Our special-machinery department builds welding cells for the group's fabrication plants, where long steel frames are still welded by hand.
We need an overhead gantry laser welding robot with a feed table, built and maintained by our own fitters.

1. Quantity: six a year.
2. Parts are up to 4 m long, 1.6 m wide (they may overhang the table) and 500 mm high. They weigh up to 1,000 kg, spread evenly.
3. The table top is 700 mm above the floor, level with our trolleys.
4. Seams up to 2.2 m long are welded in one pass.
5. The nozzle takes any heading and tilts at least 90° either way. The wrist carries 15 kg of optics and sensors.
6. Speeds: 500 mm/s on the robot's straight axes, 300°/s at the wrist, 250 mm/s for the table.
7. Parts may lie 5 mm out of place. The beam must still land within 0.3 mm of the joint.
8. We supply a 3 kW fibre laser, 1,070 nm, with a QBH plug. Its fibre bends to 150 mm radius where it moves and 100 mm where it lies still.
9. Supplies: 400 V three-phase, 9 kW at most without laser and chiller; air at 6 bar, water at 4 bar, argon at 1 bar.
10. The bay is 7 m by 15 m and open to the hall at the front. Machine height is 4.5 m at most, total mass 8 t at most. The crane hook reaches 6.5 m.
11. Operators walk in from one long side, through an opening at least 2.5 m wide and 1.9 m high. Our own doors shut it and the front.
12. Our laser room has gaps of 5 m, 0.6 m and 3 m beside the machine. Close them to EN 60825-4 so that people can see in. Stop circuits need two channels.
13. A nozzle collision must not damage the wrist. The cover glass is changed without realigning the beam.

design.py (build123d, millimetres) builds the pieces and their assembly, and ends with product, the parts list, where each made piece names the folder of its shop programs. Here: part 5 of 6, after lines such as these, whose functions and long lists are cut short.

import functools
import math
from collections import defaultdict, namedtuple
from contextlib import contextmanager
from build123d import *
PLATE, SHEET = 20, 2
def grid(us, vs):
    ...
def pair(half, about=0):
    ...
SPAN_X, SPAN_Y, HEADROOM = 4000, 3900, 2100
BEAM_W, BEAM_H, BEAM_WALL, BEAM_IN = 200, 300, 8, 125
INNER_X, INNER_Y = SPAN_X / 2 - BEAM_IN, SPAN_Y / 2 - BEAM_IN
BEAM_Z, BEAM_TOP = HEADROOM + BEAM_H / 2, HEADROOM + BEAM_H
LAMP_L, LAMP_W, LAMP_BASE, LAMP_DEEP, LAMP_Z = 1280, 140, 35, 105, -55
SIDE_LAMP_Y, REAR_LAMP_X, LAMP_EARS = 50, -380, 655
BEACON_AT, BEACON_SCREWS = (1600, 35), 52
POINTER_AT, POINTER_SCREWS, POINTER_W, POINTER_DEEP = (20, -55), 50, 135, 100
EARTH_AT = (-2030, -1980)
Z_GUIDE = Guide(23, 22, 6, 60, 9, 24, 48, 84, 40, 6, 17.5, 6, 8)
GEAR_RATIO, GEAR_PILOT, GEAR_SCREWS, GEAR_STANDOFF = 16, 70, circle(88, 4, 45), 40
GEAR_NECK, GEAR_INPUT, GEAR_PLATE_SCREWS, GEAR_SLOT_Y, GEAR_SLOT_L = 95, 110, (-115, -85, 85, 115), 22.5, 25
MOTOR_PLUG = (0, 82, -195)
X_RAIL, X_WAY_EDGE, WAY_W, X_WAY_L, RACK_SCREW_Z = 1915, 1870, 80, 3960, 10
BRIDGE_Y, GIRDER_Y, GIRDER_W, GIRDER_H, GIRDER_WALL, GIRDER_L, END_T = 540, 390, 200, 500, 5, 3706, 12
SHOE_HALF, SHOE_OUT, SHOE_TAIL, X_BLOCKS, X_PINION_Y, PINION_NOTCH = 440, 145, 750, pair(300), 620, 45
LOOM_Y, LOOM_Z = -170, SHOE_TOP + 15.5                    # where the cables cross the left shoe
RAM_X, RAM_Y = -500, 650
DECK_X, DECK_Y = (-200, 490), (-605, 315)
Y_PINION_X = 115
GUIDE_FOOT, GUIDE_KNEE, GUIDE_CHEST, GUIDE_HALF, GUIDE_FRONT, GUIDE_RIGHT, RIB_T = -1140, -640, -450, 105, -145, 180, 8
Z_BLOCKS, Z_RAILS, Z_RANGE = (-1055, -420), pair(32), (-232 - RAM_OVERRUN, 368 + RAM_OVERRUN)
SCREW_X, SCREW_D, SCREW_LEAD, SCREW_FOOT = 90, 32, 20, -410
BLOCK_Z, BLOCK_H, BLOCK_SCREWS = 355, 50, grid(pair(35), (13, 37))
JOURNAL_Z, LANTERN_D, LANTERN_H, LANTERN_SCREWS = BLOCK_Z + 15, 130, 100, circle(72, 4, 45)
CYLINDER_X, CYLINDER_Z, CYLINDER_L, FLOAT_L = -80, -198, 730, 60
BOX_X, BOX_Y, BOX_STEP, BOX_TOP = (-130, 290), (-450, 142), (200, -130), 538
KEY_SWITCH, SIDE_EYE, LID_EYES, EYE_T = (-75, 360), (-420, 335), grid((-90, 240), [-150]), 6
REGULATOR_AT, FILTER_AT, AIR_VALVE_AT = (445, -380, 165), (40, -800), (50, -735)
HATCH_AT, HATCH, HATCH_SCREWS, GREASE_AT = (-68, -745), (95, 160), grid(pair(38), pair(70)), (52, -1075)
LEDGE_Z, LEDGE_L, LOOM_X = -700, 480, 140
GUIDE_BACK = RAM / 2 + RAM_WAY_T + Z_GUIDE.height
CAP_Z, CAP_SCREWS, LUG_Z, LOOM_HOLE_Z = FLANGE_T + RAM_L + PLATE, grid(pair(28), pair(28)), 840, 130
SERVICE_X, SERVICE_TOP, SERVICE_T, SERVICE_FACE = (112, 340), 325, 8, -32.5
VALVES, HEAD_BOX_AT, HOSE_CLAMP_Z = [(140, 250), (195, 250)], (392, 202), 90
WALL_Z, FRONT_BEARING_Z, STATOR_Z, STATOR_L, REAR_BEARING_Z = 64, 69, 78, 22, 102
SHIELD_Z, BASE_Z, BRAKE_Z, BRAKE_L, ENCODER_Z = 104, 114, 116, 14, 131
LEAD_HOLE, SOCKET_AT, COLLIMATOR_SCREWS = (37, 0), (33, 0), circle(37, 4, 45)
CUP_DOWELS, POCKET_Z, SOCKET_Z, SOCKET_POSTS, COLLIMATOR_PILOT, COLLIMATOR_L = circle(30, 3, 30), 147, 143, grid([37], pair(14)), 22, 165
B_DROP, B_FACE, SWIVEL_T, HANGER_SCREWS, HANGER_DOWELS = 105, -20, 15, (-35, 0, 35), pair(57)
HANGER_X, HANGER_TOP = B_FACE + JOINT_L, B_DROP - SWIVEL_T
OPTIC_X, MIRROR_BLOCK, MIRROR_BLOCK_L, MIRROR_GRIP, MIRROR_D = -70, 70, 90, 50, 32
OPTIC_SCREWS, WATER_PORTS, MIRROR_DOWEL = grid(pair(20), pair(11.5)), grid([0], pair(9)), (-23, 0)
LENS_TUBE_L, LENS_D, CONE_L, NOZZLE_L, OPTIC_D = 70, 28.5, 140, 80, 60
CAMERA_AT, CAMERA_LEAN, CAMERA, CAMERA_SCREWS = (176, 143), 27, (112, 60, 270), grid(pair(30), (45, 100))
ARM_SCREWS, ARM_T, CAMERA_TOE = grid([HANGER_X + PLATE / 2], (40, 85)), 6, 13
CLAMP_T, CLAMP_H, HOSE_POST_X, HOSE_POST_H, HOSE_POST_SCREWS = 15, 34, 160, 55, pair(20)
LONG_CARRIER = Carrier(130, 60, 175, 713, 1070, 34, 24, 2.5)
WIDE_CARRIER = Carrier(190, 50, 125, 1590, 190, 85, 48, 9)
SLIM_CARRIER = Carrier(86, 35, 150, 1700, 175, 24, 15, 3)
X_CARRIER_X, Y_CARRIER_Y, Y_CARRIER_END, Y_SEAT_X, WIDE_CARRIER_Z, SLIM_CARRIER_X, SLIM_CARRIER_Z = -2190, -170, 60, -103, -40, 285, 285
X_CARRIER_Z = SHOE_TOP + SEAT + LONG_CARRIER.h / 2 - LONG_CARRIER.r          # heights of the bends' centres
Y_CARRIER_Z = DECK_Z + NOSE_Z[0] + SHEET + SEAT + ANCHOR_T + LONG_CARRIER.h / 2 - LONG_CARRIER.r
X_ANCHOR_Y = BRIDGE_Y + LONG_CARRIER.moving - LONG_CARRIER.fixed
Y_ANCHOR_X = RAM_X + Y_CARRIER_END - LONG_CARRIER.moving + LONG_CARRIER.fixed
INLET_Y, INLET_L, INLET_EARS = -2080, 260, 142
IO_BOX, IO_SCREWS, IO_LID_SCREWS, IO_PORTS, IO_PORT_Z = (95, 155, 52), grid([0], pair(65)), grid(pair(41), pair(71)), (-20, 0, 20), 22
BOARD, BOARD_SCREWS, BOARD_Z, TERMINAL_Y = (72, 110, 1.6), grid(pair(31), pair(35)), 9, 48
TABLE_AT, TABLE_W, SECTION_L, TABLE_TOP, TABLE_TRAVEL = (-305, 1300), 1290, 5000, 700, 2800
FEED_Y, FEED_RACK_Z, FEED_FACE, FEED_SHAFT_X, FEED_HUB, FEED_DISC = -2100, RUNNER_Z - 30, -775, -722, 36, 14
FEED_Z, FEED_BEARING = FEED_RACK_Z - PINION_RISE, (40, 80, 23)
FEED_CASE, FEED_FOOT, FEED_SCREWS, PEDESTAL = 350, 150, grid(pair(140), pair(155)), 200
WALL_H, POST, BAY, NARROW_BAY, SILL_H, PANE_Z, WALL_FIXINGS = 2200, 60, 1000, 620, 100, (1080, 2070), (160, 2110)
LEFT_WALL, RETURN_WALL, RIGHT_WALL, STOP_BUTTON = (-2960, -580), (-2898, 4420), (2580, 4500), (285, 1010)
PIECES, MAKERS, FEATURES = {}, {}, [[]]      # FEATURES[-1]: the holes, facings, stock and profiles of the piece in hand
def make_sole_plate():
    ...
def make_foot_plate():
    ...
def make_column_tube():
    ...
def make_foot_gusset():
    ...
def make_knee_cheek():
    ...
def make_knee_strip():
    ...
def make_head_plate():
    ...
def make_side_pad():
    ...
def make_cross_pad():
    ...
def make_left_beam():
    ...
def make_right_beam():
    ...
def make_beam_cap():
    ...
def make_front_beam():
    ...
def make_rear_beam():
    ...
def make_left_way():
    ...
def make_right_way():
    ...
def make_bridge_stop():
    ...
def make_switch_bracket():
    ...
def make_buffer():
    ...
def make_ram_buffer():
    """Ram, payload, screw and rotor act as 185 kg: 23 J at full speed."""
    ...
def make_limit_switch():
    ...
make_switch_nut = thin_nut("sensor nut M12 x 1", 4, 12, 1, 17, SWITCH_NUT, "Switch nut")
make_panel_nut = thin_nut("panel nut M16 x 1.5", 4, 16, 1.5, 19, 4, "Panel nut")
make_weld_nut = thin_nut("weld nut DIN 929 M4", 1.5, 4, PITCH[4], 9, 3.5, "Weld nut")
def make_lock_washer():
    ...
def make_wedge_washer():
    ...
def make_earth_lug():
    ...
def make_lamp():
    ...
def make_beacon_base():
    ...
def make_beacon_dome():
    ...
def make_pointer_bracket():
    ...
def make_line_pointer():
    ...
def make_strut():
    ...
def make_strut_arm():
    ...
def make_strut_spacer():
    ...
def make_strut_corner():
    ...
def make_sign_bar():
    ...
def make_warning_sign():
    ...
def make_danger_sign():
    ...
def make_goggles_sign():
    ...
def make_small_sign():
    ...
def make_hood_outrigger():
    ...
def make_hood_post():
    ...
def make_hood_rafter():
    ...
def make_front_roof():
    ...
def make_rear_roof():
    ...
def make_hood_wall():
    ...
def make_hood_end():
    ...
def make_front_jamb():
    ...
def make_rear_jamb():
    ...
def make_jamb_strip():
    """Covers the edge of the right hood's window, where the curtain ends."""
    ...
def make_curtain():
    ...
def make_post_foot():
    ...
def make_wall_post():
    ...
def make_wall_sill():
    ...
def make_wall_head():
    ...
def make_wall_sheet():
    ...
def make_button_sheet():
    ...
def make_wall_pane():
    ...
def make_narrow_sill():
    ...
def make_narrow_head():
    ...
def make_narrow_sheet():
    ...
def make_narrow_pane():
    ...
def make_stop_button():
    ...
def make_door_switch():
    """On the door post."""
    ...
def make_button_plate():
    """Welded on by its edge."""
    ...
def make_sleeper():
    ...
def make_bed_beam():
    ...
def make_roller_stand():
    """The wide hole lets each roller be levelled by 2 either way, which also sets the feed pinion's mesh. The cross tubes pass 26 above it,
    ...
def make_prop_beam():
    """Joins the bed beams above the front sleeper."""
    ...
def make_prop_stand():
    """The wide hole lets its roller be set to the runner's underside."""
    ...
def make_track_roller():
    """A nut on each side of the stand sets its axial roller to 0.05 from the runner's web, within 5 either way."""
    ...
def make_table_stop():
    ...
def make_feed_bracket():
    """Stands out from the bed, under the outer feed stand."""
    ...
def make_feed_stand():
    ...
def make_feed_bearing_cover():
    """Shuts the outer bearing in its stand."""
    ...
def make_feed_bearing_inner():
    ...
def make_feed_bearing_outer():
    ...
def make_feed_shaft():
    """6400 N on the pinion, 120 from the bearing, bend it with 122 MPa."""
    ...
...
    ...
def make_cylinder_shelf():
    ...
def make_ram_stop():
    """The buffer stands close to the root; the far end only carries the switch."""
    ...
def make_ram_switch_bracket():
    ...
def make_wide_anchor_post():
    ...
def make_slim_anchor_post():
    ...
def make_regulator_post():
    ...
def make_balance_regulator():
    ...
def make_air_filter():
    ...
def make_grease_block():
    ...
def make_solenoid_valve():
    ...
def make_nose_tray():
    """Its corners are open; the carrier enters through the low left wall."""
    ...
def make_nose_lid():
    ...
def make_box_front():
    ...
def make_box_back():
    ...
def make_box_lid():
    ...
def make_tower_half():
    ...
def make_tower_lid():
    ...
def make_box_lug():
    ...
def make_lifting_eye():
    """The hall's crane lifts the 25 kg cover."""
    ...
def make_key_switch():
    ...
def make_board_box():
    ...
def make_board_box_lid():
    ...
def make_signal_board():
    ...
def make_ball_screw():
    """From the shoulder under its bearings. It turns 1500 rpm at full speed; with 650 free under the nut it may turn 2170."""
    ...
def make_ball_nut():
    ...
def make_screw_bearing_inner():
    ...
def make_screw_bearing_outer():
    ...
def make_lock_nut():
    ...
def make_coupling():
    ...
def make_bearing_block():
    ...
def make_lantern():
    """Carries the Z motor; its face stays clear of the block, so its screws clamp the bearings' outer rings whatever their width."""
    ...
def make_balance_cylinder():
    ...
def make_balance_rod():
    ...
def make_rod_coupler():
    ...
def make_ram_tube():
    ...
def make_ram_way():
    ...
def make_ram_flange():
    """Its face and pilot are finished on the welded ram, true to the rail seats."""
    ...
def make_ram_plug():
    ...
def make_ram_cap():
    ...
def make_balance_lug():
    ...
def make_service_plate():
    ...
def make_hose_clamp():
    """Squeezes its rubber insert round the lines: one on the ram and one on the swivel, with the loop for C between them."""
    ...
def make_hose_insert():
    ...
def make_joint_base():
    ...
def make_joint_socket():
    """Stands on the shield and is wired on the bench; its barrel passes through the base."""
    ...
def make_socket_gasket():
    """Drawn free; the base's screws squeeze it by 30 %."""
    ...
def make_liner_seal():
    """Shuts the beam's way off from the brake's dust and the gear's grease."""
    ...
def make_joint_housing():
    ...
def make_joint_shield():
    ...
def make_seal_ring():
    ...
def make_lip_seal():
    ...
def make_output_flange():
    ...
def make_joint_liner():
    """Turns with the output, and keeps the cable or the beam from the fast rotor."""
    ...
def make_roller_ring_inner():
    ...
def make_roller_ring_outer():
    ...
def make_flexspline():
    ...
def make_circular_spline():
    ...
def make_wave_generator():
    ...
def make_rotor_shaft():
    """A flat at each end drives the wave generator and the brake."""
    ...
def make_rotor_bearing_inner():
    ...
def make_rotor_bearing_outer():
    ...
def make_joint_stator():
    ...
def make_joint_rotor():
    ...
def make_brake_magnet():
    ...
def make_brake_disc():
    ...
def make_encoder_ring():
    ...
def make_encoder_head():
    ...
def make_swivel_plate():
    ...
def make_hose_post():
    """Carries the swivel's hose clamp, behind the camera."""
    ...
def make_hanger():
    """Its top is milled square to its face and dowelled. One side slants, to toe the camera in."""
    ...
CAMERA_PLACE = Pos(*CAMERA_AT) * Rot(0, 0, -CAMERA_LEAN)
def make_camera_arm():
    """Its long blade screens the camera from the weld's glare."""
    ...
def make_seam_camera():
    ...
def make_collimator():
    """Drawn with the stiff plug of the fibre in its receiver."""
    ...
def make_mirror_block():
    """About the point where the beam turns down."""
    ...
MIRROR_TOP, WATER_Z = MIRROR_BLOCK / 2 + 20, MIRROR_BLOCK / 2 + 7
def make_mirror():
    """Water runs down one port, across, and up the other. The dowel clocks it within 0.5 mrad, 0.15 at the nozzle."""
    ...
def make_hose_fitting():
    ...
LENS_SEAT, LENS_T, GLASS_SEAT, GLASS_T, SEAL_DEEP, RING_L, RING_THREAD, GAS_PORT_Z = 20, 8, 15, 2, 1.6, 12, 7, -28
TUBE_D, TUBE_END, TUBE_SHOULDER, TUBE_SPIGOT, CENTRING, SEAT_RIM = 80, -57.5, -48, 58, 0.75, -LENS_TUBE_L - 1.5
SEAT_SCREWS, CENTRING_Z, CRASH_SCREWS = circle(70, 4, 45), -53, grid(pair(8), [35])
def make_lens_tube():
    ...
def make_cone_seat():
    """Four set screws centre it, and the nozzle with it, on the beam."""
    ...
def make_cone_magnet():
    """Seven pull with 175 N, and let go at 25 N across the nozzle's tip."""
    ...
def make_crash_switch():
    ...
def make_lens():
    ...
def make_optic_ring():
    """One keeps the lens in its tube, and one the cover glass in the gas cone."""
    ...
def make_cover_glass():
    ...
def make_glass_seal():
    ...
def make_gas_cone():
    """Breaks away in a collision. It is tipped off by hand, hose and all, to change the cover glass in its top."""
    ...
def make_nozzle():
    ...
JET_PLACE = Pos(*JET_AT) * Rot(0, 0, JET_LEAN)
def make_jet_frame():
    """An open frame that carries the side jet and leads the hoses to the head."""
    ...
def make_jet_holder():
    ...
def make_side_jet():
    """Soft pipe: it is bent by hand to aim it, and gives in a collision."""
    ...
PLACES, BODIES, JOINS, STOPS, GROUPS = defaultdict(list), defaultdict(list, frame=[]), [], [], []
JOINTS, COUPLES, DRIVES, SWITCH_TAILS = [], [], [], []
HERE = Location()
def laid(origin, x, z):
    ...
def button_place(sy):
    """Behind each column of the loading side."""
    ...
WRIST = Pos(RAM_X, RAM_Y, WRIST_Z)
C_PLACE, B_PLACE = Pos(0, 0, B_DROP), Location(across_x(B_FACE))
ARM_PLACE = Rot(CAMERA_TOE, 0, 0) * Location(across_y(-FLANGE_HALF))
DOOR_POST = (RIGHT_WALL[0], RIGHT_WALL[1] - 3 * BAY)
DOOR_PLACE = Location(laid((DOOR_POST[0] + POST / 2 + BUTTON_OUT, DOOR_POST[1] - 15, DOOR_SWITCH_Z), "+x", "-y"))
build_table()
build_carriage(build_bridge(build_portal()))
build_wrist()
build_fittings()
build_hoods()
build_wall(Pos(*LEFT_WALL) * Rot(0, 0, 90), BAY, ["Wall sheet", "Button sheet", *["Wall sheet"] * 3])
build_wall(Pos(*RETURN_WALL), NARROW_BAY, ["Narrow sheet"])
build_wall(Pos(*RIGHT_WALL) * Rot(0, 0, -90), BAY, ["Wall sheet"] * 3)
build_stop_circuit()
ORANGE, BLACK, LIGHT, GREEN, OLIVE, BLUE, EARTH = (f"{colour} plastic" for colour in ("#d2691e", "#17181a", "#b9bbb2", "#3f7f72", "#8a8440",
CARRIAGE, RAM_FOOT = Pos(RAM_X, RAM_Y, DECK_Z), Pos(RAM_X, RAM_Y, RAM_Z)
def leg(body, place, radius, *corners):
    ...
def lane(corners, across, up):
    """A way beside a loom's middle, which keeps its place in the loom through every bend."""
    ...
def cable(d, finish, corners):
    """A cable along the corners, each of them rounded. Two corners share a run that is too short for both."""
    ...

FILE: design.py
def lay_cables():
    frame = lambda *corners, r=45: leg("frame", HERE, r, *corners)
    bridge = lambda *corners, r=200: leg("bridge", HERE, r, *corners)
    carriage = lambda *corners, r=40: leg("carriage", CARRIAGE, r, *corners)
    ram = lambda *corners, r=25: leg("ram", RAM_FOOT, r, *corners)
    swivel = lambda *corners, r=60: leg("swivel", WRIST, r, *corners)
    head = lambda *corners, r=30: leg("head", WRIST, r, *corners)
    tails = dict(zip(grid(("table", "X", "Y", "Z"), (-1, 1)), SWITCH_TAILS))
    switch = lambda body, axis, end: leg(body, tails[axis, end], 18, (0, 0, 40), (0, 0, 0))

    # The loom: connector box, X carrier, left shoe, duct, Y carrier, nose
    bend, x, y, inlet = LONG_CARRIER.r, X_CARRIER_X, Y_CARRIER_Y, INLET_Y + INLET_L / 2
    (x_low, x_high), (y_low, y_high) = pair(bend, X_CARRIER_Z), pair(bend, Y_CARRIER_Z)
    x_turn, y_turn = BRIDGE_Y + LONG_CARRIER.moving + bend, RAM_X + Y_CARRIER_END - LONG_CARRIER.moving - bend
    shoe, duct, rear = BRIDGE_Y + LOOM_Y, BRIDGE_Y - GIRDER_Y, BRIDGE_Y + GIRDER_Y
    to_bridge = frame((x, inlet, x_low), (x, X_ANCHOR_Y, x_low)) + bridge(
        (x, x_turn, x_low), (x, x_turn, x_high)) + bridge((x, shoe, x_high), (-2035, shoe, x_high), (-1950, shoe, LOOM_Z), r=120) + bridge((-1790, shoe, LOOM_Z))
    to_carriage = (to_bridge + bridge((-1570, duct, LOOM_Z), (-50, duct, LOOM_Z), (270, y, LOOM_Z), (560, y, LOOM_Z), (560, y, y_low), (Y_ANCHOR_X, y, y_low))
                   + leg("Y carrier", HERE, 200, (y_turn, y, y_low), (y_turn, y, y_high)) + leg("carriage", HERE, 120, (RAM_X + LOOM_X, y, y_high), (RAM_X + LOOM_X, y + 140, y_high))
                   + carriage((LOOM_X, -630, 38), (LOOM_X, -425, 38), r=120))
    side = lambda column, layer: lane(to_bridge, 13 * column, 6.5 * layer)
    main = lambda column, layer: lane(to_carriage, 13 * column, -6.5 * layer)

    # X motors and Y limit switches
    plug_x, plug_y, plug_z = X_WAY_EDGE - GEAR_STANDOFF - PLATE + GEAR_CENTRE, BRIDGE_Y + X_PINION_Y + GEAR_INPUT - MOTOR_PLUG[2] - 13, 2528
    to_plug = lambda s: bridge((s * plug_x, rear, 2517), (s * plug_x, 1050, 2517), (s * plug_x, 1100, plug_z), (s * plug_x, plug_y, plug_z), r=60)
    cable(12, ORANGE, side(3, 1) + bridge((-plug_x, shoe + 39, 2517)) + to_plug(-1))
    cable(12, ORANGE, side(3, -1) + bridge((-1620, shoe + 39, 2504), (-1620, rear, 2517), r=80) + to_plug(1))
    climb = lambda x, end: bridge((x, 810, 2600), (x, 810, tails["Y", end].position.Z + 40), r=20) + switch("bridge", "Y", end)
    cable(5, BLACK, side(-3, 1) + bridge((-1750, shoe - 39, 2517), (-1750, shoe - 39, 2600), r=20) + climb(-1750, -1))
    cable(5, BLACK, side(-3, -1) + bridge((-1590, shoe - 39, 2490), (-1590, 870, 2520), (1760, 870, 2520), (1760, 780, 2520), (1760, 780, 2600), r=20) + climb(1840, 1))

    # Y and Z motors; the wrist's motors and the crash switch through the wide carrier, the ram and the hollow of C
    gear_y = DECK_Y[1] + PLATE - GEAR_CENTRE
    cable(12, ORANGE, main(2, 1) + carriage((166, -235, 44), (222, -170, 32), (222, -90, 32), (210, 0, 32), (210, 200, 32), (210, 280, 64), (210, gear_y, 64),
                                            (Y_PINION_X - GEAR_INPUT + MOTOR_PLUG[2] + 13, gear_y, 64)))
    z_plug = BLOCK_Z + BLOCK_H + LANTERN_H - MOTOR_PLUG[2]
    cable(12, ORANGE, main(1, -1) + carriage((153, -250, 31), (176, -140, 31), (176, -140, 400), (176, -70, 500), (176, -70, z_plug), (SCREW_X + 13, -70, z_plug)))
    wide_y, wide_top = pair(WIDE_CARRIER.r, -225), WIDE_CARRIER_Z + WIDE_CARRIER.moving + WIDE_CARRIER.r
    wide = lambda down, u, low: (carriage((down, wide_y[0], 31), (down, wide_y[0], low), (u, wide_y[0], low), (u, wide_y[0], WIDE_ANCHOR_Z))
                                 + ram((u, wide_y[0], wide_top), (u, wide_y[1], wide_top), r=WIDE_CARRIER.r) + ram((u, wide_y[1], LOOM_HOLE_Z), r=35))
    cable(8, ORANGE, main(-2, -1) + wide(122, 8, -265) + ram((8, -20, LOOM_HOLE_Z), (*SOCKET_AT, 80), (*SOCKET_AT, 20)))
    cable(8, BLACK, main(-1, -1) + wide(134, -4, -279) + ram((2, 0, LOOM_HOLE_Z), (2, 0, 20))
          + swivel((2, 0, B_DROP + 20), (2, 0, 74), (20, 70, 74), (100, 92, 50), (200, 92, 0), (200, SOCKET_AT[0], 0), (HANGER_X + PLATE, SOCKET_AT[0], 0), r=25))
    crash_y, crash_z = CRASH_SCREWS[0][1], SEAT_RIM - 5 - MIRROR_BLOCK / 2
    cable(4, LIGHT, main(-1.5, 0) + wide(110, -14, -253) + ram((-5, 0, LOOM_HOLE_Z), (-5, 0, 20)) + swivel((-5, 0, B_DROP + 20), (-5, 0, 74), (-12, 110, 74), r=20)
          + head((-30, 150, -20), (-35, 110, crash_z), r=60) + head((-35, crash_y, crash_z), (OPTIC_X + 12, crash_y, crash_z), r=15))
    for body, place in (("ram", WRIST * C_PLACE), ("swivel", WRIST * B_PLACE)):
        pins = SOCKET_Z - 2
        cable(4, ORANGE, leg(body, place, 12, (*LEAD_HOLE, pins), (*LEAD_HOLE, STATOR_Z + STATOR_L)))
        cable(2.5, BLACK, leg(body, place, 8, (38, 6, pins), (40, 7, BRAKE_Z + 6), (31.4, 6.2, BRAKE_Z + 6)))
        cable(2.5, LIGHT, leg(body, place, 8, (35, -5, pins), (31, -5, BRAKE_Z + BRAKE_L + 8)))

    # The Z limit switches, straight to the cabinet
    cable(4, BLACK, main(0.5, 0) + carriage((146, -330, 44), (140, -215, 44), (160, -200, -40), r=15) + switch("carriage", "Z", -1))
    cable(4, BLACK, main(-0.5, 0) + carriage((133, -330, 44), (133, -330, 200), r=15) + switch("carriage", "Z", 1))

    # The carriage's board: supply and bus, air valve, key switch
    def terminal(body, place, port, end):
        """From outside a board box, through a grommet, to the terminal behind it."""
        u = IO_PORTS[port]
        return leg(body, place, 18, (u, end * (IO_BOX[1] / 2 + 24), IO_PORT_Z), (u, end * 66, IO_PORT_Z), (u, end * (TERMINAL_Y + 2), BOARD_Z + BOARD[2] + 3))
    deck_box = lambda port, end: terminal("carriage", CARRIAGE * Pos(*CARRIAGE_BOX_AT, PLATE), port, end)
    head_box = lambda port, end: terminal("ram", RAM_FOOT * Location(laid((HEAD_BOX_AT[0], SERVICE_FACE, HEAD_BOX_AT[1]), "+x", "-y")), port, end)
    cable(6, LIGHT, main(2, -1) + deck_box(0, -1))
    cable(4, BLACK, carriage((AIR_VALVE_AT[0] + 20, -195, AIR_VALVE_AT[1]), (160, -195, AIR_VALVE_AT[1]), (160, -330, -300), (160, -330, 110), (235, -431, 110)) + deck_box(1, -1))
    cable(4, BLACK, carriage((KEY_SWITCH[0], BOX_Y[0] + 22, KEY_SWITCH[1]), (KEY_SWITCH[0], -400, KEY_SWITCH[1]), (255, -431, KEY_SWITCH[1])) + deck_box(2, -1))

    # Air: filter, valve, regulator, balance cylinder
    (fx, fz), (vx, vz), (rx, _, rz), port_z = FILTER_AT, AIR_VALVE_AT, REGULATOR_AT, CYLINDER_Z + 13
    cable(8, GREEN, main(0, -1) + carriage((146, -300, 31), (146, -300, -400)) + carriage((330, -220, -690), (200, -190, -930), (120, -172, -930), (120, -172, fz), (fx + 20, -172, fz), r=90))
    cable(6, GREEN, carriage((fx - 20, -172, fz), (-25, -172, fz), (-25, -163, vz), (vx - 22, -163, vz)))
    cable(6, GREEN, carriage((vx + 22, -163, vz), (150, -163, vz), (150, -163, 112), (250, -175, 112), (250, -100, 112), (370, -100, 112), (370, -413, rz), (rx - 24, -413, rz), r=25))
    cable(6, GREEN, carriage((rx, -413, rz - 28), (rx, -413, 90), (385, -413, 90), (385, -112, 100), (268, -112, 100), (268, -190, 122), (135, -150, 122), (135, -66, 60), (135, -66, port_z),
                             (CYLINDER_X, -66, port_z), (CYLINDER_X, -26.5, port_z), r=20))

    # Grease: round the guide, and through its window to the lower and the upper blocks
    (gx, gz), beside, behind, block_y = GREASE_AT, GUIDE_HALF + 8, GUIDE_BACK + PLATE + 18, GUIDE_BACK - 10
    for s, z, window in zip((1, -1), Z_BLOCKS, (-900, -600)):
        for rail_x in Z_RAILS:
            start = gz - 12 * s + math.copysign(6, rail_x)             # in this order the four lines don't cross
            cable(4, BLACK, carriage((gx + 8, GUIDE_FRONT - 14, start), (beside, GUIDE_FRONT - 14, start), (beside, behind, start), (rail_x, behind, window),
                                     (rail_x, block_y, window), (rail_x, block_y, z + s * Z_GUIDE.block_l / 2), r=15))

    # The slim carrier: gas, water out and back, fibre, and the head's supply and bus
    slim_y, slim_top = pair(SLIM_CARRIER.r, SLIM_MOVING_Y + SLIM_CARRIER.r), SLIM_CARRIER_Z + SLIM_CARRIER.moving + SLIM_CARRIER.r

    def slim(k, z):
        u = SLIM_CARRIER_X + 10 * k
        return (carriage((224, -170, z), (224, 20, z), (u, slim_y[1], z), (u, slim_y[1], SLIM_ANCHOR_Z), r=SLIM_CARRIER.r)
                + ram((u, slim_y[1], slim_top), (u, slim_y[0], slim_top), (u, slim_y[0], SLIM_CARRIER_Z), r=SLIM_CARRIER.r))

    def loop(k, y=SLIM_MOVING_Y, wider=0):
        """Through the ram's clamp, and round the slack that lets C turn. The lines are wrapped into one bundle."""
        u = SLIM_CARRIER_X + 10 * k
        return (ram((u, y, HOSE_CLAMP_Z + 27), (u, y, 45), (380, y, 45 + wider)) + ram((500, y, 60 + wider), (660 + wider, -20, -50), (600 + wider, -10 * k, -125), r=80)
                + swivel((400, -10 * k, 205 + wider / 2)))

    def held(k, y=SLIM_MOVING_Y):
        """From the loop through the swivel's clamp."""
        return swivel(*[(x, -10 * k, B_DROP + HOSE_POST_H + SERVICE_FACE - y) for x in (240, 112 + 8 * k)], r=25)

    # The fibre keeps a radius of 150 where it moves and 100 where it lies still. Its loop for C, wider than the hoses', lies behind the wrist
    u = SLIM_CARRIER_X + 10
    cable(8, BLACK, main(1, 1) + carriage((165, -300, 100), r=120) + slim(1, 100) + ram((u, SLIM_MOVING_Y, -70), r=150)
          + swivel((120, 480, 170), (475, 480, 120), (475, 0, 0), (HANGER_X + 4 + COLLIMATOR_L, 0, 0), r=150))
    over_arm = lambda dz: swivel((75, -92, 165 + dz), (-20, -92, 50 + 3 * dz))
    water = lambda k: main(k, 1) + carriage((LOOM_X + 13 * k, -235, 70 - 10 * k)) + slim(k, 70 - 10 * k) + loop(k, wider=12 * k)
    to_mirror = lambda k, port: over_arm(8 * k) + head((OPTIC_X, -65, 60), (OPTIC_X, -55, 118 + port), (OPTIC_X, port, 118 + port), (OPTIC_X, port, MIRROR_TOP + 16), r=22)
    jacket = HANGER_X + 42                                             # water: in to the collimator, on to the mirror, and back
    cable(6, BLACK, water(-1) + swivel((325, 10, 205), r=25) + swivel((325, 0, 24), (jacket + 12, 0, 13), r=100))
    cable(6, BLUE, swivel((jacket, -14, 0), (jacket, -55, 0), (195, -60, 70), (195, -60, 140), r=25) + to_mirror(-1, WATER_PORTS[0][1]))
    cable(6, LIGHT, water(0) + held(0) + to_mirror(0, WATER_PORTS[1][1]))
    (jet_x, valve_z), (gas_x, _), ports = *VALVES, SERVICE_FACE - 13
    cable(6, OLIVE, main(-2, 1) + carriage((114, -235, 90)) + slim(-2, 90) + ram((265, SLIM_MOVING_Y, 185), (gas_x, ports, 185), (gas_x, ports, valve_z - 22)))
    cable(6, OLIVE, ram((gas_x - 13, ports, valve_z - 12), (jet_x + 13, ports, valve_z - 12)))
    gas_z = GAS_PORT_Z - LENS_TUBE_L - MIRROR_BLOCK / 2
    cable(6, OLIVE, ram((gas_x, ports, valve_z + 22), (gas_x, ports, 312), (232, ports, 312), (232, ports, 160)) + loop(-2, wider=-25)
          + held(-2) + swivel((70, 110, 150), (0, 125, 0)) + head((OPTIC_X, 100, gas_z), (OPTIC_X, OPTIC_D / 2 + 15, gas_z)))
    on_jet = lambda v: ((p := (JET_PLACE * Pos(0, v)).position).X, 0, p.Y)
    cable(6, OLIVE, ram((jet_x, ports, valve_z + 22), (jet_x, ports, 315), (jet_x, -105, 315), (jet_x, -105, 170), (240, -41, 150)) + loop(-1, -41, -40) + held(-1, -41) + over_arm(-16)
          + head((-150, -80, 20), (-160, -70, 120), (-160, 0, 150), on_jet(150), on_jet(100)))
    cable(6, LIGHT, deck_box(2, 1)[::-1] + slim(2, 100) + ram((305, SLIM_MOVING_Y, 190), (335, SLIM_MOVING_Y, 150), (335, SLIM_MOVING_Y, 101)) + head_box(0, -1))
    for port, (u, v) in zip((1, 2), VALVES):
        cable(4, BLACK, ram((u, -80, v - 12), (u, -80, 140 - 10 * port), (330, -85, 100)) + head_box(port, -1))
    camera = leg("swivel", WRIST * ARM_PLACE * CAMERA_PLACE, 20, *[(-CAMERA[0] / 2 - out, 25, ARM_T + CAMERA[1] / 2) for out in (45, 0)])
    cable(6, LIGHT, head_box(2, 1)[::-1] + ram((480, -55, 300), (610, -55, 210), (570, -100, 80), (400, -105, 100), r=70) + ram((305, -105, 160))
          + loop(2, -41, 15) + held(2, -41) + camera)

    # On the frame: X and table limit switches, lamps, beacon, line laser, stop buttons, door switch, feed motor
    gap, wall, high = -INNER_X - BEAM_W - 13, 17 - INNER_X, tails["X", 1].position.Z + 40
    out = lambda z, y: frame((x + 68, inlet, z), (x + 68, inlet + 80, z), (gap, inlet + 180, z), (gap, y, z))
    lid, lamp_z, under = x_low + 117, BEAM_Z + LAMP_Z - 30, HEADROOM - 15
    cable(5, BLACK, frame((x + 40, inlet - 15, lid), (x + 40, inlet - 15, high)) + switch("frame", "X", -1))
    cable(5, BLACK, out(2330, 1850) + frame((gap, 1850, high)) + switch("frame", "X", 1))
    cable(6, EARTH, frame((x + 40, EARTH_AT[1], lid), (x + 40, EARTH_AT[1], BEAM_TOP + 3.5), (EARTH_AT[0] - 32, EARTH_AT[1], BEAM_TOP + 3.5)))
    lamp_ends, rear_ends = pair(LAMP_L / 2, SIDE_LAMP_Y), pair(LAMP_L / 2, REAR_LAMP_X)
    cable(8, BLACK, out(2270, -1300) + frame((gap, -1300, under), (wall, -1300, under), (wall, -1300, lamp_z), (wall, lamp_ends[0], lamp_z)))
    for s, end in zip((1, -1), rear_ends):
        cable(8, BLACK, frame((s * wall, lamp_ends[1], lamp_z), (s * wall, INNER_Y - 17, lamp_z), (end, INNER_Y - 17, lamp_z)))
    cable(5, BLACK, out(2315, 1400) + frame((gap, 1400, under), (wall + 12, 1400, under), (wall + 12, 1400, BEAM_Z), (wall + 12, BEACON_AT[0] - 42, BEAM_Z)))
    beside, pointer_y, pointer_z = POINTER_AT[0] - 110, -INNER_Y - BEAM_W - 30, BEAM_Z + POINTER_AT[1] + 25
    cable(4, BLACK, out(2285, -1200) + frame((gap, -1200, under), (wall + 12, -1200, under), (wall + 12, -1200, 2200), (wall + 12, 10 - INNER_Y, 2200), (beside, 10 - INNER_Y, 2200),
                                             (beside, 10 - INNER_Y, under + 10), (beside, pointer_y, under + 10), (beside, pointer_y, pointer_z), (POINTER_AT[0] - 62, pointer_y, pointer_z), r=20))
    post_x, post_y = LEFT_WALL[0] + POST / 2 + 8, LEFT_WALL[1] + BAY
    cable(7, BLACK, out(2300, -300) + frame((gap, -300, under)) + frame((-2500, 60, 1960), r=600)
          + frame((post_x, post_y, 2120), (post_x, post_y, STOP_BUTTON[1]), (LEFT_WALL[0], post_y + STOP_BUTTON[0] - 38, STOP_BUTTON[1])))
    button = lambda sy, u: leg("frame", button_place(sy), 45, (u, -150, 30), (u, -36, 30))
    outside, (front, back) = SPAN_X / 2 + 110, pair(SPAN_Y / 2)
    cable(7, BLACK, out(2222, -1100) + frame((gap, -1100, under), (wall + 24, -1100, under), (wall + 24, -1100, 2180), (wall + 24, 10 - INNER_Y, 2180), (-wall - 24, 10 - INNER_Y, 2180),
                                             (-wall - 24, -1400, 2180), (-wall - 24, -1400, under), (outside, -1400, under), (outside, front + 220, 1900), (outside, front + 220, 1520), r=25) + button(-1, -15))
    cable(7, BLACK, button(-1, 15)[::-1] + frame((outside, front + 250, 1520), (outside, front + 250, 1900), (outside - 40, -1370, under), (outside - 40, 1400, under), (outside + 60, back - 150, 1900),
                                                 (outside + 60, back + 100, 1900)) + button(1, -15))
    cable(7, BLACK, button(1, 15)[::-1] + frame((outside + 75, back + 130, 2000), (DOOR_POST[0] - 50, DOOR_POST[1] - 45, 2000), (DOOR_POST[0] + 50, DOOR_POST[1] - 45, 2000))
          + leg("frame", DOOR_PLACE, 25, (0, 70, 10), (0, 13, 10)))
    floor = lambda z, k: out(z, -1500 + 20 * k) + frame((gap, -1500 + 20 * k, 2020), (-2130 - 14 * k, -1840, 1900), (-2130 - 14 * k, -1840, 400), (-2200 - 14 * k, -1600, 8), (-1700 + 20 * k, -1200, 8))
    motor_x, motor_y = TABLE_AT[0] + FEED_FACE - FEED_CASE - 200, TABLE_AT[1] + FEED_Y
    cable(12, BLACK, floor(2235, 0) + frame((motor_x, motor_y, 8), (motor_x, motor_y, FEED_Z - 103)))
    for k, s in enumerate((-1, 1), 1):
        u, v, _ = switch("frame", "table", s)[0].at
        cable(5, BLACK, floor(2240 + 9 * k, k) + frame((u + 55 - 10 * k, -1200, 8), (u + 55 - 10 * k, -500, 8), (u, -300, 8), (u, v, 8), r=25) + switch("frame", "table", s))


lay_cables()


if __name__ == "__main__":
    assembly = Compound(children=[
        *[place * make_sole_plate() for place in PLACES["Sole plate"]],  # Sole plate
        *[place * make_foot_plate() for place in PLACES["Foot plate"]],  # Foot plate
        *[place * make_column_tube() for place in PLACES["Column tube"]],  # Column tube
        *[place * make_foot_gusset() for place in PLACES["Foot gusset"]],  # Foot gusset
        *[place * make_knee_cheek() for place in PLACES["Knee cheek"]],  # Knee cheek
        *[place * make_knee_strip() for place in PLACES["Knee strip"]],  # Knee strip
        *[place * make_head_plate() for place in PLACES["Head plate"]],  # Head plate
        *[place * make_side_pad() for place in PLACES["Side pad"]],  # Side pad
        *[place * make_cross_pad() for place in PLACES["Cross pad"]],  # Cross pad
        *[place * make_left_beam() for place in PLACES["Left beam"]],  # Left beam
        *[place * make_right_beam() for place in PLACES["Right beam"]],  # Right beam
        *[place * make_beam_cap() for place in PLACES["Beam cap"]],  # Beam cap
        *[place * make_front_beam() for place in PLACES["Front beam"]],  # Front beam
        *[place * make_rear_beam() for place in PLACES["Rear beam"]],  # Rear beam
        *[place * make_left_way() for place in PLACES["Left way"]],  # Left way
        *[place * make_right_way() for place in PLACES["Right way"]],  # Right way
        *[place * make_bridge_stop() for place in PLACES["Bridge stop"]],  # Bridge stop
        *[place * make_switch_bracket() for place in PLACES["Switch bracket"]],  # Switch bracket
        *[place * make_buffer() for place in PLACES["Buffer"]],  # Buffer
        *[place * make_ram_buffer() for place in PLACES["Ram buffer"]],  # Ram buffer
        *[place * make_limit_switch() for place in PLACES["Limit switch"]],  # Limit switch
        *[place * make_switch_nut() for place in PLACES["Switch nut"]],  # Switch nut
        *[place * make_panel_nut() for place in PLACES["Panel nut"]],  # Panel nut
        *[place * make_weld_nut() for place in PLACES["Weld nut"]],  # Weld nut
        *[place * make_lock_washer() for place in PLACES["Lock washer"]],  # Lock washer
        *[place * make_wedge_washer() for place in PLACES["Wedge washer"]],  # Wedge washer
        *[place * make_earth_lug() for place in PLACES["Earth lug"]],  # Earth lug
        *[place * make_lamp() for place in PLACES["Lamp"]],  # Lamp
        *[place * make_beacon_base() for place in PLACES["Beacon base"]],  # Beacon base
        *[place * make_beacon_dome() for place in PLACES["Beacon dome"]],  # Beacon dome
        *[place * make_pointer_bracket() for place in PLACES["Pointer bracket"]],  # Pointer bracket
        *[place * make_line_pointer() for place in PLACES["Line pointer"]],  # Line pointer
        *[place * make_strut() for place in PLACES["Strut"]],  # Strut
        *[place * make_strut_arm() for place in PLACES["Strut arm"]],  # Strut arm
        *[place * make_strut_spacer() for place in PLACES["Strut spacer"]],  # Strut spacer
        *[place * make_strut_corner() for place in PLACES["Strut corner"]],  # Strut corner
        *[place * make_sign_bar() for place in PLACES["Sign bar"]],  # Sign bar
        *[place * make_warning_sign() for place in PLACES["Warning sign"]],  # Warning sign
        *[place * make_danger_sign() for place in PLACES["Danger sign"]],  # Danger sign
        *[place * make_goggles_sign() for place in PLACES["Goggles sign"]],  # Goggles sign
        *[place * make_small_sign() for place in PLACES["Small sign"]],  # Small sign
        *[place * make_hood_outrigger() for place in PLACES["Hood outrigger"]],  # Hood outrigger
        *[place * make_hood_post() for place in PLACES["Hood post"]],  # Hood post
        *[place * make_hood_rafter() for place in PLACES["Hood rafter"]],  # Hood rafter
        *[place * make_front_roof() for place in PLACES["Front roof"]],  # Front roof
        *[place * make_rear_roof() for place in PLACES["Rear roof"]],  # Rear roof
        *[place * make_hood_wall() for place in PLACES["Hood wall"]],  # Hood wall
        *[place * make_hood_end() for place in PLACES["Hood end"]],  # Hood end
        *[place * make_front_jamb() for place in PLACES["Front jamb"]],  # Front jamb
        *[place * make_rear_jamb() for place in PLACES["Rear jamb"]],  # Rear jamb
        *[place * make_jamb_strip() for place in PLACES["Jamb strip"]],  # Jamb strip
        *[place * make_curtain() for place in PLACES["Curtain"]],  # Curtain
        *[place * make_post_foot() for place in PLACES["Post foot"]],  # Post foot
        *[place * make_wall_post() for place in PLACES["Wall post"]],  # Wall post
        *[place * make_wall_sill() for place in PLACES["Wall sill"]],  # Wall sill
        *[place * make_wall_head() for place in PLACES["Wall head"]],  # Wall head
        *[place * make_wall_sheet() for place in PLACES["Wall sheet"]],  # Wall sheet
        *[place * make_button_sheet() for place in PLACES["Button sheet"]],  # Button sheet
        *[place * make_wall_pane() for place in PLACES["Wall pane"]],  # Wall pane
        *[place * make_narrow_sill() for place in PLACES["Narrow sill"]],  # Narrow sill
        *[place * make_narrow_head() for place in PLACES["Narrow head"]],  # Narrow head
        *[place * make_narrow_sheet() for place in PLACES["Narrow sheet"]],  # Narrow sheet
        *[place * make_narrow_pane() for place in PLACES["Narrow pane"]],  # Narrow pane
        *[place * make_stop_button() for place in PLACES["Stop button"]],  # Stop button
        *[place * make_door_switch() for place in PLACES["Door switch"]],  # Door switch
        *[place * make_button_plate() for place in PLACES["Button plate"]],  # Button plate
        *[place * make_sleeper() for place in PLACES["Sleeper"]],  # Sleeper
        *[place * make_bed_beam() for place in PLACES["Bed beam"]],  # Bed beam
        *[place * make_roller_stand() for place in PLACES["Roller stand"]],  # Roller stand
        *[place * make_prop_beam() for place in PLACES["Prop beam"]],  # Prop beam
        *[place * make_prop_stand() for place in PLACES["Prop stand"]],  # Prop stand
        *[place * make_track_roller() for place in PLACES["Track roller"]],  # Track roller
        *[place * make_table_stop() for place in PLACES["Table stop"]],  # Table stop
        *[place * make_feed_bracket() for place in PLACES["Feed bracket"]],  # Feed bracket
        *[place * make_feed_stand() for place in PLACES["Feed stand"]],  # Feed stand
        *[place * make_feed_bearing_cover() for place in PLACES["Feed bearing cover"]],  # Feed bearing cover
        *[place * make_feed_bearing_inner() for place in PLACES["Feed bearing inner"]],  # Feed bearing inner
        *[place * make_feed_bearing_outer() for place in PLACES["Feed bearing outer"]],  # Feed bearing outer
        *[place * make_feed_shaft() for place in PLACES["Feed shaft"]],  # Feed shaft
        *[place * make_feed_key() for place in PLACES["Feed key"]],  # Feed key
        *[place * make_coupling_key() for place in PLACES["Coupling key"]],  # Coupling key
        *[place * make_feed_gear_case() for place in PLACES["Feed gear case"]],  # Feed gear case
        *[place * make_feed_motor() for place in PLACES["Feed motor"]],  # Feed motor
        *[place * make_feed_fan_cowl() for place in PLACES["Feed fan cowl"]],  # Feed fan cowl
        *[place * make_feed_output() for place in PLACES["Feed output"]],  # Feed output
        *[place * make_feed_coupling() for place in PLACES["Feed coupling"]],  # Feed coupling
        *[place * make_pedestal_plate() for place in PLACES["Pedestal plate"]],  # Pedestal plate
        *[place * make_pedestal_tube() for place in PLACES["Pedestal tube"]],  # Pedestal tube
        *[place * make_runner() for place in PLACES["Runner"]],  # Runner
        *[place * make_rack_runner() for place in PLACES["Rack runner"]],  # Rack runner
        *[place * make_table_cross_tube() for place in PLACES["Table cross tube"]],  # Table cross tube
        *[place * make_table_side_tube() for place in PLACES["Table side tube"]],  # Table side tube
        *[place * make_striker() for place in PLACES["Striker"]],  # Striker
        *[place * make_table_skin() for place in PLACES["Table skin"]],  # Table skin
        *[place * make_clamp_rail() for place in PLACES["Clamp rail"]],  # Clamp rail
        *[place * make_slat() for place in PLACES["Slat"]],  # Slat
        *[place * make_bridge_rail() for place in PLACES["Bridge rail"]],  # Bridge rail
        *[place * make_bridge_block() for place in PLACES["Bridge block"]],  # Bridge block
        *[place * make_carriage_rail() for place in PLACES["Carriage rail"]],  # Carriage rail
        *[place * make_carriage_block() for place in PLACES["Carriage block"]],  # Carriage block
        *[place * make_ram_rail() for place in PLACES["Ram rail"]],  # Ram rail
        *[place * make_ram_block() for place in PLACES["Ram block"]],  # Ram block
        *[place * make_rack() for place in PLACES["Rack"]],  # Rack
        *[place * make_pinion() for place in PLACES["Pinion"]],  # Pinion
        *[place * make_pinion_washer() for place in PLACES["Pinion washer"]],  # Pinion washer
        *[place * make_gear_plate() for place in PLACES["Gear plate"]],  # Gear plate
        *[place * make_jack_lug() for place in PLACES["Jack lug"]],  # Jack lug
        *[place * make_gearbox() for place in PLACES["Gearbox"]],  # Gearbox
        *[place * make_gearbox_output() for place in PLACES["Gearbox output"]],  # Gearbox output
        *[place * make_gearbox_input() for place in PLACES["Gearbox input"]],  # Gearbox input
        *[place * make_servo_motor() for place in PLACES["Servo motor"]],  # Servo motor
        *[place * make_servo_rotor() for place in PLACES["Servo rotor"]],  # Servo rotor
        *[place * make_long_carrier() for place in PLACES["Long carrier"]],  # Long carrier
        *[place * make_long_anchor() for place in PLACES["Long anchor"]],  # Long anchor
        *[place * make_wide_carrier() for place in PLACES["Wide carrier"]],  # Wide carrier
        *[place * make_wide_anchor() for place in PLACES["Wide anchor"]],  # Wide anchor
        *[place * make_slim_carrier() for place in PLACES["Slim carrier"]],  # Slim carrier
        *[place * make_slim_anchor() for place in PLACES["Slim anchor"]],  # Slim anchor
        *[place * make_hood_trough() for place in PLACES["Hood trough"]],  # Hood trough
        *[place * make_end_trough() for place in PLACES["End trough"]],  # End trough
        *[place * make_inlet_trough() for place in PLACES["Inlet trough"]],  # Inlet trough
        *[place * make_bridge_trough() for place in PLACES["Bridge trough"]],  # Bridge trough
        *[place * make_connector_box() for place in PLACES["Connector box"]],  # Connector box
        *[place * make_girder() for place in PLACES["Girder"]],  # Girder
        *[place * make_bridge_end() for place in PLACES["Bridge end"]],  # Bridge end
        *[place * make_bridge_shoe() for place in PLACES["Bridge shoe"]],  # Bridge shoe
        *[place * make_loom_grommet() for place in PLACES["Loom grommet"]],  # Loom grommet
        *[place * make_carrier_arm() for place in PLACES["Carrier arm"]],  # Carrier arm
        *[place * make_carrier_seat() for place in PLACES["Carrier seat"]],  # Carrier seat
        *[place * make_nose_seat() for place in PLACES["Nose seat"]],  # Nose seat
        *[place * make_front_way() for place in PLACES["Front way"]],  # Front way
        *[place * make_rear_way() for place in PLACES["Rear way"]],  # Rear way
        *[place * make_carriage_stop() for place in PLACES["Carriage stop"]],  # Carriage stop
        *[place * make_trough_bracket() for place in PLACES["Trough bracket"]],  # Trough bracket
        *[place * make_cable_duct() for place in PLACES["Cable duct"]],  # Cable duct
        *[place * make_platform() for place in PLACES["Platform"]],  # Platform
        *[place * make_guide_back() for place in PLACES["Guide back"]],  # Guide back
        *[place * make_guide_front() for place in PLACES["Guide front"]],  # Guide front
        *[place * make_guide_hatch() for place in PLACES["Guide hatch"]],  # Guide hatch
        *[place * make_thrust_cheek() for place in PLACES["Thrust cheek"]],  # Thrust cheek
        *[place * make_guide_left_rib() for place in PLACES["Guide left rib"]],  # Guide left rib
        *[place * make_guide_right_rib() for place in PLACES["Guide right rib"]],  # Guide right rib
        *[place * make_guide_gusset() for place in PLACES["Guide gusset"]],  # Guide gusset
        *[place * make_ledge() for place in PLACES["Ledge"]],  # Ledge
        *[place * make_cylinder_shelf() for place in PLACES["Cylinder shelf"]],  # Cylinder shelf
        *[place * make_ram_stop() for place in PLACES["Ram stop"]],  # Ram stop
        *[place * make_ram_switch_bracket() for place in PLACES["Ram switch bracket"]],  # Ram switch bracket
        *[place * make_wide_anchor_post() for place in PLACES["Wide anchor post"]],  # Wide anchor post
        *[place * make_slim_anchor_post() for place in PLACES["Slim anchor post"]],  # Slim anchor post
        *[place * make_regulator_post() for place in PLACES["Regulator post"]],  # Regulator post
        *[place * make_balance_regulator() for place in PLACES["Balance regulator"]],  # Balance regulator
        *[place * make_air_filter() for place in PLACES["Air filter"]],  # Air filter
        *[place * make_grease_block() for place in PLACES["Grease block"]],  # Grease block
        *[place * make_solenoid_valve() for place in PLACES["Solenoid valve"]],  # Solenoid valve
        *[place * make_nose_tray() for place in PLACES["Nose tray"]],  # Nose tray
        *[place * make_nose_lid() for place in PLACES["Nose lid"]],  # Nose lid
        *[place * make_box_front() for place in PLACES["Box front"]],  # Box front
        *[place * make_box_back() for place in PLACES["Box back"]],  # Box back
        *[place * make_box_lid() for place in PLACES["Box lid"]],  # Box lid
        *[place * make_tower_half() for place in PLACES["Tower half"]],  # Tower half
        *[place * make_tower_lid() for place in PLACES["Tower lid"]],  # Tower lid
        *[place * make_box_lug() for place in PLACES["Box lug"]],  # Box lug
        *[place * make_lifting_eye() for place in PLACES["Lifting eye"]],  # Lifting eye

        *[place * make_key_switch() for place in PLACES["Key switch"]],  # Key switch
        *[place * make_board_box() for place in PLACES["Board box"]],  # Board box
        *[place * make_board_box_lid() for place in PLACES["Board box lid"]],  # Board box lid
        *[place * make_signal_board() for place in PLACES["Signal board"]],  # Signal board
        *[place * make_ball_screw() for place in PLACES["Ball screw"]],  # Ball screw
        *[place * make_ball_nut() for place in PLACES["Ball nut"]],  # Ball nut
        *[place * make_screw_bearing_inner() for place in PLACES["Screw bearing inner"]],  # Screw bearing inner
        *[place * make_screw_bearing_outer() for place in PLACES["Screw bearing outer"]],  # Screw bearing outer
        *[place * make_lock_nut() for place in PLACES["Lock nut"]],  # Lock nut
        *[place * make_coupling() for place in PLACES["Coupling"]],  # Coupling
        *[place * make_bearing_block() for place in PLACES["Bearing block"]],  # Bearing block
        *[place * make_lantern() for place in PLACES["Lantern"]],  # Lantern
        *[place * make_balance_cylinder() for place in PLACES["Balance cylinder"]],  # Balance cylinder
        *[place * make_balance_rod() for place in PLACES["Balance rod"]],  # Balance rod
        *[place * make_rod_coupler() for place in PLACES["Rod coupler"]],  # Rod coupler
        *[place * make_ram_tube() for place in PLACES["Ram tube"]],  # Ram tube
        *[place * make_ram_way() for place in PLACES["Ram way"]],  # Ram way
        *[place * make_ram_flange() for place in PLACES["Ram flange"]],  # Ram flange
        *[place * make_ram_plug() for place in PLACES["Ram plug"]],  # Ram plug
        *[place * make_ram_cap() for place in PLACES["Ram cap"]],  # Ram cap
        *[place * make_balance_lug() for place in PLACES["Balance lug"]],  # Balance lug
        *[place * make_service_plate() for place in PLACES["Service plate"]],  # Service plate
        *[place * make_hose_clamp() for place in PLACES["Hose clamp"]],  # Hose clamp
        *[place * make_hose_insert() for place in PLACES["Hose insert"]],  # Hose insert
        *[place * make_joint_base() for place in PLACES["Joint base"]],  # Joint base
        *[place * make_joint_socket() for place in PLACES["Joint socket"]],  # Joint socket
        *[place * make_socket_gasket() for place in PLACES["Socket gasket"]],  # Socket gasket
        *[place * make_liner_seal() for place in PLACES["Liner seal"]],  # Liner seal
        *[place * make_joint_housing() for place in PLACES["Joint housing"]],  # Joint housing
        *[place * make_joint_shield() for place in PLACES["Joint shield"]],  # Joint shield
        *[place * make_seal_ring() for place in PLACES["Seal ring"]],  # Seal ring
        *[place * make_lip_seal() for place in PLACES["Lip seal"]],  # Lip seal
        *[place * make_output_flange() for place in PLACES["Output flange"]],  # Output flange
        *[place * make_joint_liner() for place in PLACES["Joint liner"]],  # Joint liner
        *[place * make_roller_ring_inner() for place in PLACES["Roller ring inner"]],  # Roller ring inner
        *[place * make_roller_ring_outer() for place in PLACES["Roller ring outer"]],  # Roller ring outer
        *[place * make_flexspline() for place in PLACES["Flexspline"]],  # Flexspline
        *[place * make_circular_spline() for place in PLACES["Circular spline"]],  # Circular spline
        *[place * make_wave_generator() for place in PLACES["Wave generator"]],  # Wave generator
        *[place * make_rotor_shaft() for place in PLACES["Rotor shaft"]],  # Rotor shaft
        *[place * make_rotor_bearing_inner() for place in PLACES["Rotor bearing inner"]],  # Rotor bearing inner
        *[place * make_rotor_bearing_outer() for place in PLACES["Rotor bearing outer"]],  # Rotor bearing outer
        *[place * make_joint_stator() for place in PLACES["Joint stator"]],  # Joint stator
        *[place * make_joint_rotor() for place in PLACES["Joint rotor"]],  # Joint rotor
        *[place * make_brake_magnet() for place in PLACES["Brake magnet"]],  # Brake magnet
        *[place * make_brake_disc() for place in PLACES["Brake disc"]],  # Brake disc
        *[place * make_encoder_ring() for place in PLACES["Encoder ring"]],  # Encoder ring
        *[place * make_encoder_head() for place in PLACES["Encoder head"]],  # Encoder head
        *[place * make_swivel_plate() for place in PLACES["Swivel plate"]],  # Swivel plate
        *[place * make_hose_post() for place in PLACES["Hose post"]],  # Hose post
        *[place * make_hanger() for place in PLACES["Hanger"]],  # Hanger
        *[place * make_camera_arm() for place in PLACES["Camera arm"]],  # Camera arm
        *[place * make_seam_camera() for place in PLACES["Seam camera"]],  # Seam camera
        *[place * make_collimator() for place in PLACES["Collimator"]],  # Collimator
        *[place * make_mirror_block() for place in PLACES["Mirror block"]],  # Mirror block
        *[place * make_mirror() for place in PLACES["Mirror"]],  # Mirror
        *[place * make_hose_fitting() for place in PLACES["Hose fitting"]],  # Hose fitting
        *[place * make_lens_tube() for place in PLACES["Lens tube"]],  # Lens tube
        *[place * make_cone_seat() for place in PLACES["Cone seat"]],  # Cone seat
        *[place * make_cone_magnet() for place in PLACES["Cone magnet"]],  # Cone magnet
        *[place * make_crash_switch() for place in PLACES["Crash switch"]],  # Crash switch
        *[place * make_lens() for place in PLACES["Lens"]],  # Lens
        *[place * make_optic_ring() for place in PLACES["Optic ring"]],  # Optic ring
        *[place * make_cover_glass() for place in PLACES["Cover glass"]],  # Cover glass
        *[place * make_glass_seal() for place in PLACES["Glass seal"]],  # Glass seal
        *[place * make_gas_cone() for place in PLACES["Gas cone"]],  # Gas cone
        *[place * make_nozzle() for place in PLACES["Nozzle"]],  # Nozzle
        *[place * make_jet_frame() for place in PLACES["Jet frame"]],  # Jet frame
        *[place * make_jet_holder() for place in PLACES["Jet holder"]],  # Jet holder
        *[place * make_side_jet() for place in PLACES["Side jet"]],  # Side jet
        *[place * MAKERS["Nut M24"]() for place in PLACES["Nut M24"]],  # Nut M24
        *[place * MAKERS["Button screw M5x12"]() for place in PLACES["Button screw M5x12"]],  # Button screw M5x12
        *[place * MAKERS["Cap screw M8x30"]() for place in PLACES["Cap screw M8x30"]],  # Cap screw M8x30
        *[place * MAKERS["Dowel 8x35"]() for place in PLACES["Dowel 8x35"]],  # Dowel 8x35
        *[place * MAKERS["Button screw M6x12"]() for place in PLACES["Button screw M6x12"]],  # Button screw M6x12
        *[place * MAKERS["Cap screw M8x16"]() for place in PLACES["Cap screw M8x16"]],  # Cap screw M8x16
        *[place * MAKERS["Cap screw M12x40"]() for place in PLACES["Cap screw M12x40"]],  # Cap screw M12x40
        *[place * MAKERS["Stud M24x160"]() for place in PLACES["Stud M24x160"]],  # Stud M24x160
        *[place * MAKERS["Dowel 16x50"]() for place in PLACES["Dowel 16x50"]],  # Dowel 16x50
        *[place * MAKERS["Cap screw M20x80"]() for place in PLACES["Cap screw M20x80"]],  # Cap screw M20x80
        *[place * MAKERS["Nut M20"]() for place in PLACES["Nut M20"]],  # Nut M20
        *[place * MAKERS["Dowel 6x16"]() for place in PLACES["Dowel 6x16"]],  # Dowel 6x16
        *[place * MAKERS["Cap screw M8x12"]() for place in PLACES["Cap screw M8x12"]],  # Cap screw M8x12
        *[place * MAKERS["Cap screw M8x25"]() for place in PLACES["Cap screw M8x25"]],  # Cap screw M8x25
        *[place * MAKERS["Cap screw M8x35"]() for place in PLACES["Cap screw M8x35"]],  # Cap screw M8x35
        *[place * MAKERS["Washer M10"]() for place in PLACES["Washer M10"]],  # Washer M10
        *[place * MAKERS["Cap screw M10x35"]() for place in PLACES["Cap screw M10x35"]],  # Cap screw M10x35
        *[place * MAKERS["Set screw M8x40"]() for place in PLACES["Set screw M8x40"]],  # Set screw M8x40
        *[place * MAKERS["Cap screw M6x70"]() for place in PLACES["Cap screw M6x70"]],  # Cap screw M6x70
        *[place * MAKERS["Cap screw M5x12"]() for place in PLACES["Cap screw M5x12"]],  # Cap screw M5x12
        *[place * MAKERS["Nut M5"]() for place in PLACES["Nut M5"]],  # Nut M5
        *[place * MAKERS["Cap screw M6x25"]() for place in PLACES["Cap screw M6x25"]],  # Cap screw M6x25
        *[place * MAKERS["Cap screw M6x30"]() for place in PLACES["Cap screw M6x30"]],  # Cap screw M6x30
        *[place * MAKERS["Cap screw M6x60"]() for place in PLACES["Cap screw M6x60"]],  # Cap screw M6x60
        *[place * MAKERS["Cap screw M6x45"]() for place in PLACES["Cap screw M6x45"]],  # Cap screw M6x45
        *[place * MAKERS["Cap screw M10x40"]() for place in PLACES["Cap screw M10x40"]],  # Cap screw M10x40
        *[place * MAKERS["Cap screw M8x80"]() for place in PLACES["Cap screw M8x80"]],  # Cap screw M8x80
        *[place * MAKERS["Button screw M5x8"]() for place in PLACES["Button screw M5x8"]],  # Button screw M5x8
        *[place * MAKERS["Cap screw M3x6"]() for place in PLACES["Cap screw M3x6"]],  # Cap screw M3x6
        *[place * MAKERS["Button screw M4x12"]() for place in PLACES["Button screw M4x12"]],  # Button screw M4x12
        *[place * MAKERS["Cap screw M5x10"]() for place in PLACES["Cap screw M5x10"]],  # Cap screw M5x10
        *[place * MAKERS["Button screw M4x8"]() for place in PLACES["Button screw M4x8"]],  # Button screw M4x8
        *[place * MAKERS["Cap screw M6x40"]() for place in PLACES["Cap screw M6x40"]],  # Cap screw M6x40
        *[place * MAKERS["Cap screw M3x30"]() for place in PLACES["Cap screw M3x30"]],  # Cap screw M3x30
        *[place * MAKERS["Cap screw M3x35"]() for place in PLACES["Cap screw M3x35"]],  # Cap screw M3x35
        *[place * MAKERS["Cap screw M4x20"]() for place in PLACES["Cap screw M4x20"]],  # Cap screw M4x20
        *[place * MAKERS["Dowel 5x12"]() for place in PLACES["Dowel 5x12"]],  # Dowel 5x12
        *[place * MAKERS["Cap screw M5x16"]() for place in PLACES["Cap screw M5x16"]],  # Cap screw M5x16
